We need a flange-mounted electromagnetic brake for the people who build conveyors and packaging machines. It bolts to the machine wall round a shaft. Current stops the shaft and holds it; with no current the shaft must run free without rubbing, at up to 2,000 rpm either way. They want at least 400 Nm, also with a hot coil, the supply 10% low and the faces worn to the point of adjustment. The supply is 24 V DC and each output gives 4 A at most. It may be held on for a whole shift at up to 40 °C, and it must let go by itself when the current stops. Their drives reverse, so no play of its own, please.

The shaft is 60 mm k6 with an 18 x 11 key to DIN 6885. The wall has four M10 tapped holes on a 270 mm circle. It centres the brake either in a 290 mm recess or on a 125 mm locating ring that stands 3 mm proud. From the wall to the far end of the brake there is 70 mm along the shaft. The shaft has its own bearings, a shoulder to fit against and a threaded end. One fitter holds the thing up to the wall, so nothing he lifts in one go should weigh over 12 kg. He must also be able to take up wear with ordinary hand tools. It runs dry, under the machine's guard, and no asbestos.

Count on 2,000 a year. It's a middle-priced product: it has to be solid, but nobody pays for extras. We're a forging and machining shop with a winding bench, and our lathes have no tool for cutting a groove into a face.

**Design reasoning**

**How much pull 400 Nm needs**

The brake must hold 400 Nm with everything against it: hot coil, low supply, worn faces. I therefore aim at 480 Nm when cold and new, and count on a friction coefficient of 0.35.

Radius is the cheapest source of torque, so I start from the screws. M10 cap screws on the 270 circle, with small 18 mm washers, leave a radius of 126 free inside them. The magnet body becomes 250 across, which clears the washers by 1 mm. With one pole at the rim and one at the bore, friction acts at a mean radius of about 96 mm. Then 480 Nm needs 480 / (0.35 x 0.096) = 14.3 kN on the face, plus whatever a return spring takes back.

A pack of several plates would need less pull, but released plates tend to rub, and this shaft must run free. I take a single face. The coil sits in the fixed half, so no current has to reach a turning part.

**Fitting it into 70 mm**

The turning half is a keyed hub that carries a steel armature ring. If its boss pointed away from the wall, the brake would be 104 mm long. Pointed into the magnet's bore, the boss costs no length. The stack is magnet 35, air gap 0.5, armature 11.5, spring 2 and hub flange 11: 60 mm. The 105 boss runs in the 125 bore with 10 mm all round, and ends 5 mm from the wall, clear of a 3 mm locating ring by 2 mm, which also bounds the wear that can be taken up. The bore also has a groove for a DIN 472 circlip. Nothing in the brake uses it, so it should go unless the buyer names a need.

**The magnet**

The stator is a ring-shaped pot in soft C10C steel. At the face its poles are 12.5 and 6.5 wide. Less edge chamfers and the armature's slots, they touch over about 8,900 mm². At 2.1 T, where this steel is saturated, the pull is 1.75 N/mm², or about 15.6 kN. I take 15.4 kN as the estimate to be tested. Behind the face the iron is larger, so that the poles saturate first: the back is 13 thick, which gives 2π x 77 x 13 = 6,300 mm² where it meets the inner pole.

The coil has 34 layers of 16 turns of 0.95 wire. That is 328 m and 8.1 ohms, so it draws 3 A and gives about 1,600 ampere-turns. A bobbin with 1 mm walls would leave room for only 32 layers of 15, 12% fewer turns, which would draw more current and run hotter for the same ampere-turns. I use self-bonding wire, baked solid, under 0.3 mm of epoxy. The even number of layers brings both ends out underneath. There the 8 mm lead hole runs on as a channel in the groove's floor and takes the two soldered, sleeved joints. Filled epoxy is poured round everything. It holds the coil, anchors the leads and carries heat into the steel.

Between the poles lies a 3 mm phenolic friction lining, bonded to two narrow ledges and the cured resin. It isn't magnetic, so it doesn't short the poles. Even the whole pull would press it by only 0.8 N/mm², counting the armature's slots and holes.

**Letting go, and driving without play**

An armature that slides on splines with small return springs needs clearance in the splines, and a reversing drive would hammer it. I use one flat ring spring instead, 235 by 185 and 2 thick. It is riveted in turn to hub and armature at eight places on a 210 circle. It bends along the shaft and is stiff in its own plane, so it guides, drives and returns the armature.

With rigid ends its eight spans, each about 64.5 mm long between the rivets' tails, give 8 x 12EI/L³ = 1,230 N/mm. They also twist, so I estimate 1,060. The spring is made with four waves 0.8 high and riveted flat. The tails flatten the crests, and I count 0.53 mm as preload: about 560 N released, against an armature of 28 N, and about 1,100 N applied. That must beat the magnetism left in the steel, which I put at up to 720 N. Both magnet parts are therefore fully annealed, and the armature stays soft.

Net torque is 0.35 x (15,400 - 1,100) x 0.096 = 480 Nm. If friction reaches 0.4 it is 550 Nm, and I size the drive for that. Each of the four rivets in a set then carries 550 / 0.105 / 4 = 1,310 N: 11 N/mm² in shear, 54 in bearing on the spring. The key's flank sees about 86 N/mm². At the wear limit the spring itself bends at about 3 x 206,000 x 2 x 1.73 / 64.5² = 510 N/mm², with the torque on top; its fatigue beside the tails must be calculated before release. Upsetting the solid tails swells the shanks until they fill the holes, which takes out the play.

The rivets' tails need somewhere to go. Each disc has four 22 mm holes opposite the other's rivets, with 2 mm round the 18 mm tails. In the armature these holes also let the press reach the hub's rivets. The heads lie 1.5 mm below the new friction face, which limits how far the armature may wear.

Eight slots, four from the bore and four from the rim, let the hot armature grow without dishing and cut eddy currents.

**Making 2,000 a year**

Stator and hub are forged, which suits our shop and saves cutting the stator's groove and the hub's boss from solid. The stator is then annealed, turned and drilled. Its groove is milled, since our lathes can't cut it; at 39 mm wide it takes a stout cutter. The hub is turned, drilled, tapped and broached, so its keyway runs right through. Both are zinc plated.

The armature is laser cut from plate with its slots, annealed, faced on both sides and drilled. The spring is laser cut from strip, pressed red hot, quenched in the dies and tempered, because so shallow a wave would spring back if set cold. Rivets are cold headed and the lining is hot pressed. I buy the silicone grommet, the lead wire and an M10 set screw.

**Putting it together**

The leads are soldered to the coil on the bench. They are drawn out through the wall as the coil goes down on a film of resin, and the grommet follows along them. The resin is poured up to the ledges and cured, and the lining is bonded on. One last cut then faces poles and lining together, so that they share the wear.

For the other half, the spring goes on the armature's back with four rivets. A fixture centres this on the hub, and four more rivets go in from the hub's back.

On the machine, shims between boss and shaft shoulder set the 0.5 gap, and an end washer clamps the hub. At a gap of 1.2 the fitter takes shims out. The set screw serves only where the stator goes on last; otherwise the magnet hides it and it stays clear of the shaft.

**Check against the brief**

- 400 Nm at worst: to be tested. Hot and 10% low I estimate 14.4 kN, and at the wear limit the spring takes 1,830 N. At 0.35 that leaves 0.35 x 12,570 x 0.096 = 422 Nm. Below a coefficient of 0.33 it misses, so the lining decides this, and oil on the open faces would spoil it.
- Pull-in when worn: to be tested. Hot and 10% low, about 1,090 ampere-turns across two gaps of 1.2 give 0.57 T and 1.15 kN, against 560 N of spring.
- 24 V, 4 A: met, 3 A cold and less when hot.
- A whole shift at 40 °C: to be tested. I expect a coil near 100 °C; the insulation is class F, 155 °C.
- Stopping the shaft: heat and wear not shown. I have to ask the buyer for the inertia, speed and stops an hour, then work out both.
- Letting go: to be tested on the first samples. It depends on a full anneal.
- Free running at 2,000 rpm: to be tested, for balance. The 0.5 gap is there, and the rim's 26 m/s stresses a plain ring by only 5 N/mm².
- No play of its own: to be tested, by cutting riveted samples to see that the shanks fill. The key's fit in its keyway comes on top.
- Shaft, key, screws and both ways of centring: met by a 60 H7 bore, a keyway 18 x 4.4, four 11 mm holes on 270, a 290 h9 rim and a 125 H8 bore, though past the bore's 1 mm lead-in the 3 mm ring guides over only 2 mm.
- 70 mm: met, 60.
- 12 kg a lift: met, about 9.2 kg for the stator and 9 kg for the hub half. Together they are a heavy 18.2 kg, the price of the iron that the flux needs.
- Wear taken up with hand tools: to be tested. It takes only shims and feeler gauges, but the hub has to come off the shaft, and on a tight k6 shaft it may need a puller. A puller's jaws find no grip on the hub, so its back has two M10 holes, 20 deep, to draw it off by. At the tightest fit I estimate 38 kN, or 19 kN a screw, and an M10 of class 8.8 bears 33 kN.
- No asbestos: not shown. The lining's filler isn't named yet, and its order must rule asbestos out.
- Cost: not costed.

The brake has no bearing of its own, so it relies on the machine's builder to make the recess or ring concentric with the shaft, and the wall square to it. Shims on the shoulder can't correct a gap that is wider on one side. He needs limits for both, which are still to be set.

design.py (build123d, millimetres) builds the pieces and their assembly, and ends with product, the parts list, where each made piece names the folder of its shop programs. Its other words: bodies: what moves as one, the first standing still; joins: how the copies of a body hold; joints: a tree, each at 0 in the pose drawn; after: joints that move first; loose: taken away before the rest moves; stops: copies that meet at the end of a range; springs: their two ends; order: each copy with the way it comes from, and how far; show: about six seconds of the product at work; set: formed after fitting; flexes: a piece that bends as the hinge; part_of: the larger machine; in_place: wound, tied or threaded where it sits; carries: the load of its use; yearly: how many are made in a year; spec: the ratings, loads, sizes and flows of such a product; turn: leaves its place by turning; harnesses: wires and cables with their ends, holds and runs, cut to length.

FILE: design.py
"""Flange-mounted electromagnetic brake, 24 V, 480 Nm: a wired stator, and a keyed hub that carries the armature on a ring spring."""
from math import cos, radians, tan

from build123d import *


VOLTS, AMPS = 24, 3
TORQUE, RUB_R = 480_000, 96  # N mm, reached at a friction coefficient of 0.35, or 0.37 with a hot coil; mean friction radius
PULL, SPRING_PULL = 15_400, 1_100  # N, applied: the magnet with both poles saturated (14,700 hot), and the spring against it
AIR_GAP = 0.5  # set on the machine with shims
EDGE, LEAD_IN = 0.5, 1  # chamfers on rims and at the mouths of bores
PLAY, DRAFT = 0.4, 1  # round the lining, filled by its adhesive; degrees on its edges

# Stator: z = 0 is the mounting face
FLANGE_D, FLANGE_T = 290, 6  # rim h9, centres the stator
BODY_D, BODY_H = 250, 35
STATOR_BORE = 125  # H8, centres the stator
CLIP_D, CLIP_W, CLIP_TOP = 129, 4.15, 8  # groove for a circlip DIN 472, 125 x 4
MOUNTS, MOUNT_CIRCLE, MOUNT_START = 4, 270, 45
MOUNT_HOLE = 11  # for cap screws ISO 4762 M10 on washers ISO 7092, 18 across
SEAT_OD, SEAT_ID = 237, 150  # the lining's seat between the poles
LINING_T = 3  # bonded to both ledges and the cured resin, then faced in one cut with the poles
GROOVE_OD, GROOVE_ID, GROOVE_FLOOR = 232, 154, 13
LEAD_HOLE, LEAD_Z, CHANNEL_END = 8, 11.5, 79  # the hole runs on to this radius as an open channel in the groove's floor
LEDGE_Z = BODY_H - LINING_T

# Winding and leads
LAYERS, LAYER_TURNS, WIRE_D = 34, 16, 0.95  # 8 ohms of self-bonding wire, 1.06 over its enamel
COIL_OD, COIL_ID, COIL_H = 229, 155, 18.5  # over its insulating skin of 0.3 epoxy
JOINT_RADII = 88, 102  # the two sleeved joints lie one behind the other in the channel, taped under the coil
LEAD_D = 2.2
LEAD_L, LEAD_PITCH, SLEEVE_D = 400, 3.6, 2.8
GROMMET_D, GROMMET_HOLE = 8.8, 2  # squeezed between the wall and the leads, it keeps the resin in
COLLAR_D, COLLAR_T = 10, 3  # outside the wall

# Hub: z = 0 is its back, x points to the keyway
DISC_D, HUB_T, HUB_L = 250, 11, 55
BOSS_D, BOSS_FILLET = 105, 3
BOSS_TIP_D, BOSS_CHAMFER = 98, 6  # the boss's end face, and the height of the chamfer round it
BORE, KEY_W, KEY_DEPTH = 60, 18, 4.4  # H7, keyway DIN 6885 for a key 18 x 11
SCREW_Z = 35  # opposite the key; only for a stator that goes on last, on an end cover: otherwise the screw stays clear of the shaft
SCREW_D, SCREW_L, SCREW_KEY, SCREW_SOCKET = 10, 20, 5, 7.8  # ISO 4026
PULLER_HOLES, PULLER_CIRCLE, PULLER_D, PULLER_DEPTH = 2, 82, 10, 20  # tapped M10 in the back, to draw the hub off the shaft by

# Armature and ring spring
ARMATURE_ID, ARMATURE_T = 125, 11.5
SLOTS, SLOT_W, SLOT_MOUTH_R = 4, 10, 3  # from the bore, and as many from the rim
INNER_SLOT_END, OUTER_SLOT_END = 102, 85  # radii
SPRING_OD, SPRING_ID = 235, 185
SPRING_T, PRESET = 2, 0.8  # thickness and height of its waves: it lifts the armature off against the remanent pull
FACE_Z = HUB_T + SPRING_T + ARMATURE_T  # the friction face, from the hub's back

# Rivets: four hold the spring to the armature, four between them hold it to the hub
RIVETS, RIVET_CIRCLE = 4, 210
RIVET_PITCH = 180 / RIVETS
RIVET_D, RIVET_HOLE = 11.9, 12.2  # upsetting the solid tail swells the shank until it fills disc and spring alike
TAIL_D, TAIL_H, TAIL_ROOM = 18, 4.5, 22  # the tail as upset on the spring, and its hole in the other disc
SINK_D, HEAD_D, HEAD_RIM = 24, 20, 1  # the countersink, and the dished head that the header forms
HOLLOW_D, HOLLOW_DEPTH, HOLLOW_POINT = 8, 2, 1
HUB_SINK_D = SINK_D - 2 * (ARMATURE_T - HUB_T)  # the same rivet suits both discs
THROAT_Z = SPRING_T + ARMATURE_T - (SINK_D - RIVET_HOLE) / 2  # from the upset tail to where the head begins
RIM_Z, HOLLOW_Z = THROAT_Z + (HEAD_D - RIVET_HOLE) / 2, THROAT_Z - HOLLOW_DEPTH

STATOR_TURN, HUB_TURN, LEAN = 49, 195.5, 9.8
STATOR_AT = Rot(Z=STATOR_TURN)
HUB_AT = Pos(X=-BODY_D / 2 - BODY_H / tan(radians(LEAN))) * Rot(Y=-LEAN) * Pos(X=DISC_D / 2) * Rot(Z=HUB_TURN)

UP = (Align.CENTER, Align.CENTER, Align.MIN)


def lead_channel(start):
    """The drilled hole for the leads, from the radius start inward to the drill's point."""
    with BuildPart() as channel:
        with BuildSketch(Plane.XY.offset(LEAD_Z)):
            Polygon((start, 0), (start, LEAD_HOLE / 2), (CHANNEL_END, LEAD_HOLE / 2), (CHANNEL_END - 0.3 * LEAD_HOLE, 0), align=None)
        revolve(axis=Axis((0, 0, LEAD_Z), (1, 0, 0)))
    return channel.part


def make_stator():
    with BuildPart() as stator:
        with BuildSketch(Plane.XZ) as section:
            Polygon((STATOR_BORE / 2, 0), (FLANGE_D / 2, 0), (FLANGE_D / 2, FLANGE_T), (BODY_D / 2, FLANGE_T),
                    (BODY_D / 2, BODY_H), (STATOR_BORE / 2, BODY_H), align=None)
            chamfer(section.vertices().filter_by(lambda v: v.X == FLANGE_D / 2 or (v.X, v.Y) == (BODY_D / 2, BODY_H)), EDGE)
            chamfer(section.vertices().group_by(Axis.X)[0], LEAD_IN)
            with Locations((GROOVE_ID / 2, GROOVE_FLOOR)):
                Rectangle((GROOVE_OD - GROOVE_ID) / 2, BODY_H - GROOVE_FLOOR, align=Align.MIN, mode=Mode.SUBTRACT)
            with Locations((SEAT_ID / 2, LEDGE_Z)):
                Rectangle((SEAT_OD - SEAT_ID) / 2, LINING_T, align=Align.MIN, mode=Mode.SUBTRACT)
            with Locations((STATOR_BORE / 2, CLIP_TOP - CLIP_W)):
                Rectangle((CLIP_D - STATOR_BORE) / 2, CLIP_W, align=Align.MIN, mode=Mode.SUBTRACT)
        revolve(axis=Axis.Z)
        with Locations((0, 0, FLANGE_T)), PolarLocations(MOUNT_CIRCLE / 2, MOUNTS, MOUNT_START):
            CounterSinkHole(MOUNT_HOLE / 2, MOUNT_HOLE / 2 + EDGE, FLANGE_T, 90)
        add(lead_channel(BODY_D / 2), mode=Mode.SUBTRACT)
    return stator.part


def make_coil():
    with BuildPart() as coil:
        Cylinder(COIL_OD / 2, COIL_H, align=UP)
        Hole(COIL_ID / 2)
    return coil.part


def make_potting():  # z = 0 is the stator's mounting face
    with BuildPart() as potting:
        with Locations((0, 0, GROOVE_FLOOR)):
            Cylinder(GROOVE_OD / 2, LEDGE_Z - GROOVE_FLOOR, align=UP)
            Hole(GROOVE_ID / 2)
        add(lead_channel(GROOVE_OD / 2))
        add(Pos(Z=GROOVE_FLOOR) * make_coil(), mode=Mode.SUBTRACT)
        for side, joint_r in zip((1, -1), JOINT_RADII):  # where the sleeved leads lie in it
            with BuildSketch(Plane.YZ.offset(joint_r)), Locations((side * LEAD_PITCH / 2, LEAD_Z)):
                Circle(SLEEVE_D / 2)
            extrude(amount=GROOVE_OD / 2 - joint_r, mode=Mode.SUBTRACT)
    return potting.part


def make_lining():
    with BuildPart() as lining:
        with BuildSketch(Plane.XY.offset(LINING_T)):
            Circle(SEAT_OD / 2 - PLAY)
            Circle(SEAT_ID / 2 + PLAY, mode=Mode.SUBTRACT)
        extrude(amount=-LINING_T, taper=DRAFT)
    return lining.part


def make_grommet():
    with BuildPart() as grommet:
        Cylinder(COLLAR_D / 2, COLLAR_T, align=UP)
        with BuildSketch():
            Circle(GROMMET_D / 2)
        extrude(amount=(GROOVE_OD - BODY_D) / 2)
        with GridLocations(0, LEAD_PITCH, 1, 2):
            Hole(GROMMET_HOLE / 2)
    return grommet.part


def hub_section():
    with BuildSketch() as section:
        Polygon((BORE / 2, 0), (DISC_D / 2, 0), (DISC_D / 2, HUB_T), (BOSS_D / 2, HUB_T),
                (BOSS_D / 2, HUB_L - BOSS_CHAMFER), (BOSS_TIP_D / 2, HUB_L), (BORE / 2, HUB_L), align=None)
        chamfer(section.vertices().group_by(Axis.X)[-1], EDGE)
        chamfer(section.vertices().group_by(Axis.X)[0], LEAD_IN)
        fillet(section.vertices().sort_by_distance((BOSS_D / 2, HUB_T))[0], BOSS_FILLET)
    return section.sketch


def make_hub():
    with BuildPart() as hub:
        with BuildSketch(Plane.XZ):
            add(hub_section())
        revolve(axis=Axis.Z)
        Box(BORE / 2 + KEY_DEPTH, KEY_W, HUB_L, align=(Align.MIN, Align.CENTER, Align.MIN), mode=Mode.SUBTRACT)
        with BuildSketch(Plane.YZ), Locations((0, SCREW_Z)):
            Circle(SCREW_D / 2)
        extrude(amount=-BOSS_D / 2, mode=Mode.SUBTRACT)
        with PolarLocations(RIVET_CIRCLE / 2, RIVETS):  # room for the tails of the armature's rivets
            Hole(TAIL_ROOM / 2)
        with PolarLocations(RIVET_CIRCLE / 2, RIVETS, RIVET_PITCH), Locations(Rot(X=180)):  # countersunk from the back
            CounterSinkHole(RIVET_HOLE / 2, HUB_SINK_D / 2, HUB_T, 90)
        with PolarLocations(PULLER_CIRCLE / 2, PULLER_HOLES, 90), Locations(Rot(X=180)):  # clear of the keyway and the set screw
            Hole(PULLER_D / 2, PULLER_DEPTH)
    return hub.part


def armature_outline():
    with BuildSketch() as outline:
        Circle(DISC_D / 2)
        Circle(ARMATURE_ID / 2, mode=Mode.SUBTRACT)
        seams = outline.vertices()
        with PolarLocations(ARMATURE_ID / 2, SLOTS, -RIVET_PITCH / 2):
            SlotOverall(2 * INNER_SLOT_END - ARMATURE_ID, SLOT_W, mode=Mode.SUBTRACT)
        with PolarLocations(DISC_D / 2, SLOTS, RIVET_PITCH / 2):
            SlotOverall(DISC_D - 2 * OUTER_SLOT_END, SLOT_W, mode=Mode.SUBTRACT)
        by_radius = (outline.vertices() - seams).group_by(lambda v: Vector(v).length, tol_digits=2)
        fillet(by_radius[0] + by_radius[-1], SLOT_MOUTH_R)
    return outline.sketch


def make_armature():
    with BuildPart() as armature:
        extrude(armature_outline(), ARMATURE_T)
        with Locations((0, 0, ARMATURE_T)):
            with PolarLocations(RIVET_CIRCLE / 2, RIVETS):
                CounterSinkHole(RIVET_HOLE / 2, SINK_D / 2, ARMATURE_T, 90)
            with PolarLocations(RIVET_CIRCLE / 2, RIVETS, RIVET_PITCH):
                Hole(TAIL_ROOM / 2)
    return armature.part


def wave(outer, inner):
    """The spring's underside: low at the armature's rivets, high at the hub's."""
    rims = [[Vector(d / 2, 0, -PRESET / 2 * cos(radians(RIVETS * a))).rotate(Axis.Z, a) for a in range(0, 360, 5)] for d in (outer, inner)]
    return Face.make_surface_from_curves(*(Edge.make_spline(rim, periodic=True) for rim in rims))


def make_ring_spring():
    """Drawn with its preset, 0.4 into the discs and the rivets' tails: riveted flat, it pulls the armature against the hub."""
    with BuildPart() as spring:
        add(Solid.extrude(wave(SPRING_OD, SPRING_ID), (0, 0, SPRING_T)))
        with PolarLocations(RIVET_CIRCLE / 2, 2 * RIVETS):
            Hole(RIVET_HOLE / 2)
    return spring.part


def rivet_head():
    """The corners (r, z) of the dished countersunk head, from its rim to the axis."""
    return [(HEAD_D / 2, RIM_Z), (HEAD_D / 2, RIM_Z + EDGE), (HEAD_D / 2 - HEAD_RIM, RIM_Z + EDGE),
            (HOLLOW_D / 2, THROAT_Z + EDGE), (HOLLOW_D / 2, HOLLOW_Z), (0, HOLLOW_Z - HOLLOW_POINT)]


def make_rivet():
    """As set: the head lies in its countersink, below the wearing face, and the tail is upset flat on the spring at z = 0."""
    with BuildPart() as rivet:
        with BuildSketch(Plane.XZ) as section:
            Polygon((0, -TAIL_H), (TAIL_D / 2, -TAIL_H), (TAIL_D / 2, 0), (RIVET_HOLE / 2, 0), (RIVET_HOLE / 2, THROAT_Z), *rivet_head(), align=None)
            chamfer(section.vertices().sort_by_distance((TAIL_D / 2, -TAIL_H))[0], EDGE)
        revolve(axis=Axis.Z)
    return rivet.part


def make_set_screw():
    with BuildPart() as screw:
        with Locations((0, 0, -SCREW_L)):
            Cylinder(SCREW_D / 2, SCREW_L, align=UP)
        chamfer(screw.edges().sort_by(Axis.Z)[0], EDGE)
        with BuildSketch():
            RegularPolygon(SCREW_KEY / 2, 6, major_radius=False)
        extrude(amount=-SCREW_SOCKET, mode=Mode.SUBTRACT)
    return screw.part


if __name__ == "__main__":
    rivet = make_rivet()
    assembly = Compound(children=[
        STATOR_AT * make_stator(),  # Stator-1
        STATOR_AT * Pos(Z=GROOVE_FLOOR) * make_coil(),  # Coil-1
        STATOR_AT * make_potting(),  # Potting-1
        STATOR_AT * Pos(Z=LEDGE_Z) * make_lining(),  # Lining-1
        STATOR_AT * Pos(BODY_D / 2, 0, LEAD_Z) * Rot(Y=90) * make_grommet(),  # Grommet-1
        HUB_AT * make_hub(),  # Hub-1
        HUB_AT * Pos(-BORE / 2 - SCREW_L - EDGE, 0, SCREW_Z) * Rot(Y=-90) * make_set_screw(),  # Set screw-1
        HUB_AT * Pos(Z=HUB_T) * make_ring_spring(),  # Ring spring-1
        HUB_AT * Pos(Z=HUB_T + SPRING_T) * make_armature(),  # Armature-1
        *[HUB_AT * place * Pos(Z=HUB_T) * rivet for place in PolarLocations(RIVET_CIRCLE / 2, RIVETS)],  # Rivet
        *[HUB_AT * place * Pos(Z=HUB_T + SPRING_T) * Rot(X=180) * rivet for place in PolarLocations(RIVET_CIRCLE / 2, RIVETS, RIVET_PITCH)],  # Rivet
    ])


def on_hub(r, angle, z):
    return (HUB_AT * Rot(Z=angle) * Pos(r, 0, z)).position


def on_stator(r, angle, z):
    return (STATOR_AT * Rot(Z=angle) * Pos(r, 0, z)).position


def lead(net, side, joint_r, way, tip):
    """One end of the winding, soldered to its lead and sleeved on the bench; the lead is drawn out through the wall as the coil goes in."""
    joint, wall = (on_stator(r, 0, LEAD_Z) + on_stator(side * LEAD_PITCH / 2, 90, 0) for r in (joint_r, BODY_D / 2))
    return {"name": f"Lead {net}", "after": "Coil-1",
            "ends": {"coil": {"on": "Coil-1", "by": "solder", "at": joint, "out": LEAD_WAY},
                     "supply": {"by": "open", "at": tip, "out": [-1, 0, 0]}},
            "holds": {"wall": {"by": "Grommet-1", "at": wall, "along": LEAD_WAY, "after": "Grommet-1"}},
            "runs": [["coil", BODY_D / 2 - joint_r - 1, "wall", LEAD_L, *way, "supply"]],
            "wires": [[net, "coil.1", "supply.1", "0.75 mm2 black silicone", AMPS]]}


ARMATURE_RIVETS = [f"Rivet-{n + 1}" for n in range(RIVETS)]
HUB_RIVETS = [f"Rivet-{RIVETS + n + 1}" for n in range(RIVETS)]
LYING, FITTED = on_hub(0, 0, 0), Vector(0, 0, BODY_H + AIR_GAP + FACE_Z)  # the middle of the hub's back
HUB_AXIS, LEAD_WAY = on_hub(0, 0, 1) - LYING, on_stator(1, 0, 0)

# The fitter lifts the armature half, turns it over about a line through TURN_AT, and lowers it until the air gap is left.
# There the machine's keyed shaft carries it: an end washer on the hub's back clamps the boss against shims on the shaft's shoulder.
# The shims set the gap, and are thinned as the faces wear. Released, the hub turns with the shaft, to 2,000 rpm either way;
LIFT, TURN_OVER = 80, 180 + LEAN
TURN_AT = (LYING + FITTED) / 2 + Vector(0, 1, 0).cross(FITTED - LYING) / (2 * tan(radians(TURN_OVER / 2)))

product = {
    "name": "Electromagnetic brake, flange mounted, 24 V, 480 Nm",
    "yearly": 2000,
    "part_of": "conveyor drive",
    "pieces": {
        "Stator": {"folder": "stator", "material": "cold-heading steel C10C", "finish": "zinc steel"},
        "Coil": {"folder": "coil", "material": "copper winding", "finish": "#b5651d plastic"},
        "Potting": {"folder": "potting", "material": "cast epoxy", "finish": "#7a3b22 plastic"},
        "Lining": {"folder": "lining", "material": "bakelite", "finish": "#2b2a27 plastic"},  # filled phenolic friction compound
        "Grommet": {"bought": f"silicone two-wire grommet for a {LEAD_HOLE} mm hole", "material": "silicone", "finish": "black rubber", "grams": 0.6},
        "Hub": {"folder": "hub", "material": "mild steel S235", "finish": "zinc steel"},
        "Set screw": {"bought": f"ISO4026 M{SCREW_D}x{SCREW_L}"},  # bought with a locking patch on its thread
        "Ring spring": {"folder": "ring_spring", "material": "spring steel", "finish": "#8c7253 steel"},
        "Armature": {"folder": "armature", "material": "mild steel S235", "finish": "#6a675f steel"},
        "Rivet": {"folder": "rivet", "material": "cold-heading steel C10C", "finish": "zinc steel", "set": True},
    },
    "bodies": {"stator": ["Stator-1"], "hub": ["Hub-1", "Set screw-1", "Ring spring-1", *HUB_RIVETS], "armature": ["Armature-1", *ARMATURE_RIVETS]},
    "joins": [["Coil-1", "Stator-1", "glue"],  # bedded on a film of resin on the groove's floor
              *[["Potting-1", piece, "glue"] for piece in ("Stator-1", "Coil-1")],
              *[["Lining-1", piece, "glue"] for piece in ("Stator-1", "Potting-1")],
              ["Grommet-1", "Stator-1", "press"],
              *[[name, piece, "stake"] for name in ARMATURE_RIVETS for piece in ("Armature-1", "Ring spring-1")],
              *[[name, piece, "stake"] for name in HUB_RIVETS for piece in ("Hub-1", "Ring spring-1")]],
    "joints": [
        {"name": "fit", "type": "turn-slide", "on": "stator", "moves": "hub", "at": TURN_AT, "axis": [0, 0, 1], "about": [0, 1, 0],
         "range": {"slide": [0, LIFT], "turn": [0, TURN_OVER]}, "after": {"fit.slide": LIFT}, "loose": True},  # the fitter's hands
        {"name": "brake", "type": "slide", "on": "hub", "moves": "armature", "at": on_hub(0, 0, HUB_T + SPRING_T / 2), "axis": HUB_AXIS,
         "range": [0, AIR_GAP], "flexes": "Ring spring-1", "after": {"fit.turn": TURN_OVER}},  # guided by the spring alone; wear lengthens it to 1.2 before it is reset
    ],
    "springs": [{"copy": "Ring spring-1", "from": ["hub", on_hub(RIVET_CIRCLE / 2, RIVET_PITCH, HUB_T)], "to": ["armature", on_hub(RIVET_CIRCLE / 2, 0, HUB_T)]}],  # one of its eight spans
    "stops": [{"joint": "brake", "at": AIR_GAP, "between": ["Armature-1", "Stator-1"]}],  # released, the armature lies back on the spring and the hub
    "harnesses": [lead("+24V", 1, JOINT_RADII[0], [[110, 130, 12], [190, 147, 2]], [461, 175, LEAD_D / 2]),  # fuse, switch and arc suppressor are in the machine's cabinet
                  lead("0V", -1, JOINT_RADII[1], [[112, 124, 11], [180, 140, 2], [215, 138, 2]], [468, 135, LEAD_D / 2])],
    "order": [
        {"put": ["Stator-1"]},
        {"group": "winding", "steps": [{"put": ["Coil-1"]}]},
        {"put": ["@winding"], "from": [0, 0, 1], "travel": 40},
        {"put": ["Grommet-1"], "from": LEAD_WAY, "travel": 20},
        {"put": ["Potting-1"], "in_place": "poured"},
        {"put": ["Lining-1"], "from": [0, 0, 1], "travel": 20},
        {"group": "armature half", "steps": [
            {"put": ["Armature-1"]},
            {"put": ["Ring spring-1"], "from": -HUB_AXIS, "travel": 20},
            {"put": ARMATURE_RIVETS, "from": HUB_AXIS, "travel": 30},
            {"put": ["Hub-1"], "from": -HUB_AXIS, "travel": 60},
            {"put": HUB_RIVETS, "from": -HUB_AXIS, "travel": 40},
            {"put": ["Set screw-1"], "from": on_hub(1, 180, 0) - LYING, "travel": 30}]},
        {"put": ["@armature half"], "from": [0, 0, 1], "travel": LIFT},
    ],
    "carries": [{"on": ["Stator-1", "Lining-1"], "newtons": PULL}],  # no outside load: the armature presses on the whole face
    "spec": {"volts": VOLTS, "watts": VOLTS * AMPS,
             "mates": [["Hub-1", f"keyed hub {BORE}", on_hub(0, 0, HUB_L), HUB_AXIS], ["Stator-1", f"PCD {MOUNT_CIRCLE}"]],
             "work": [{"drive": "brake", "by": "motor", "out": "brake", "travel": AIR_GAP, "newtons": PULL - SPRING_PULL, "rated": PULL}],
             "loads": [{"on": "Armature-1", "newtons": TORQUE / RUB_R, "at": on_hub(RUB_R, 0, FACE_Z), "way": on_hub(1, 90, 0) - LYING}]},  # the torque as one force
    "show": [{"move": {"fit.slide": LIFT}, "seconds": 0.7}, {"move": {"fit.turn": TURN_OVER}, "seconds": 1.6}, {"move": {"fit.slide": 0}, "seconds": 1},
             *[{"move": {"brake": travel}, "seconds": 0.35} for travel in (AIR_GAP, AIR_GAP, 0, 0) * 2]],
}
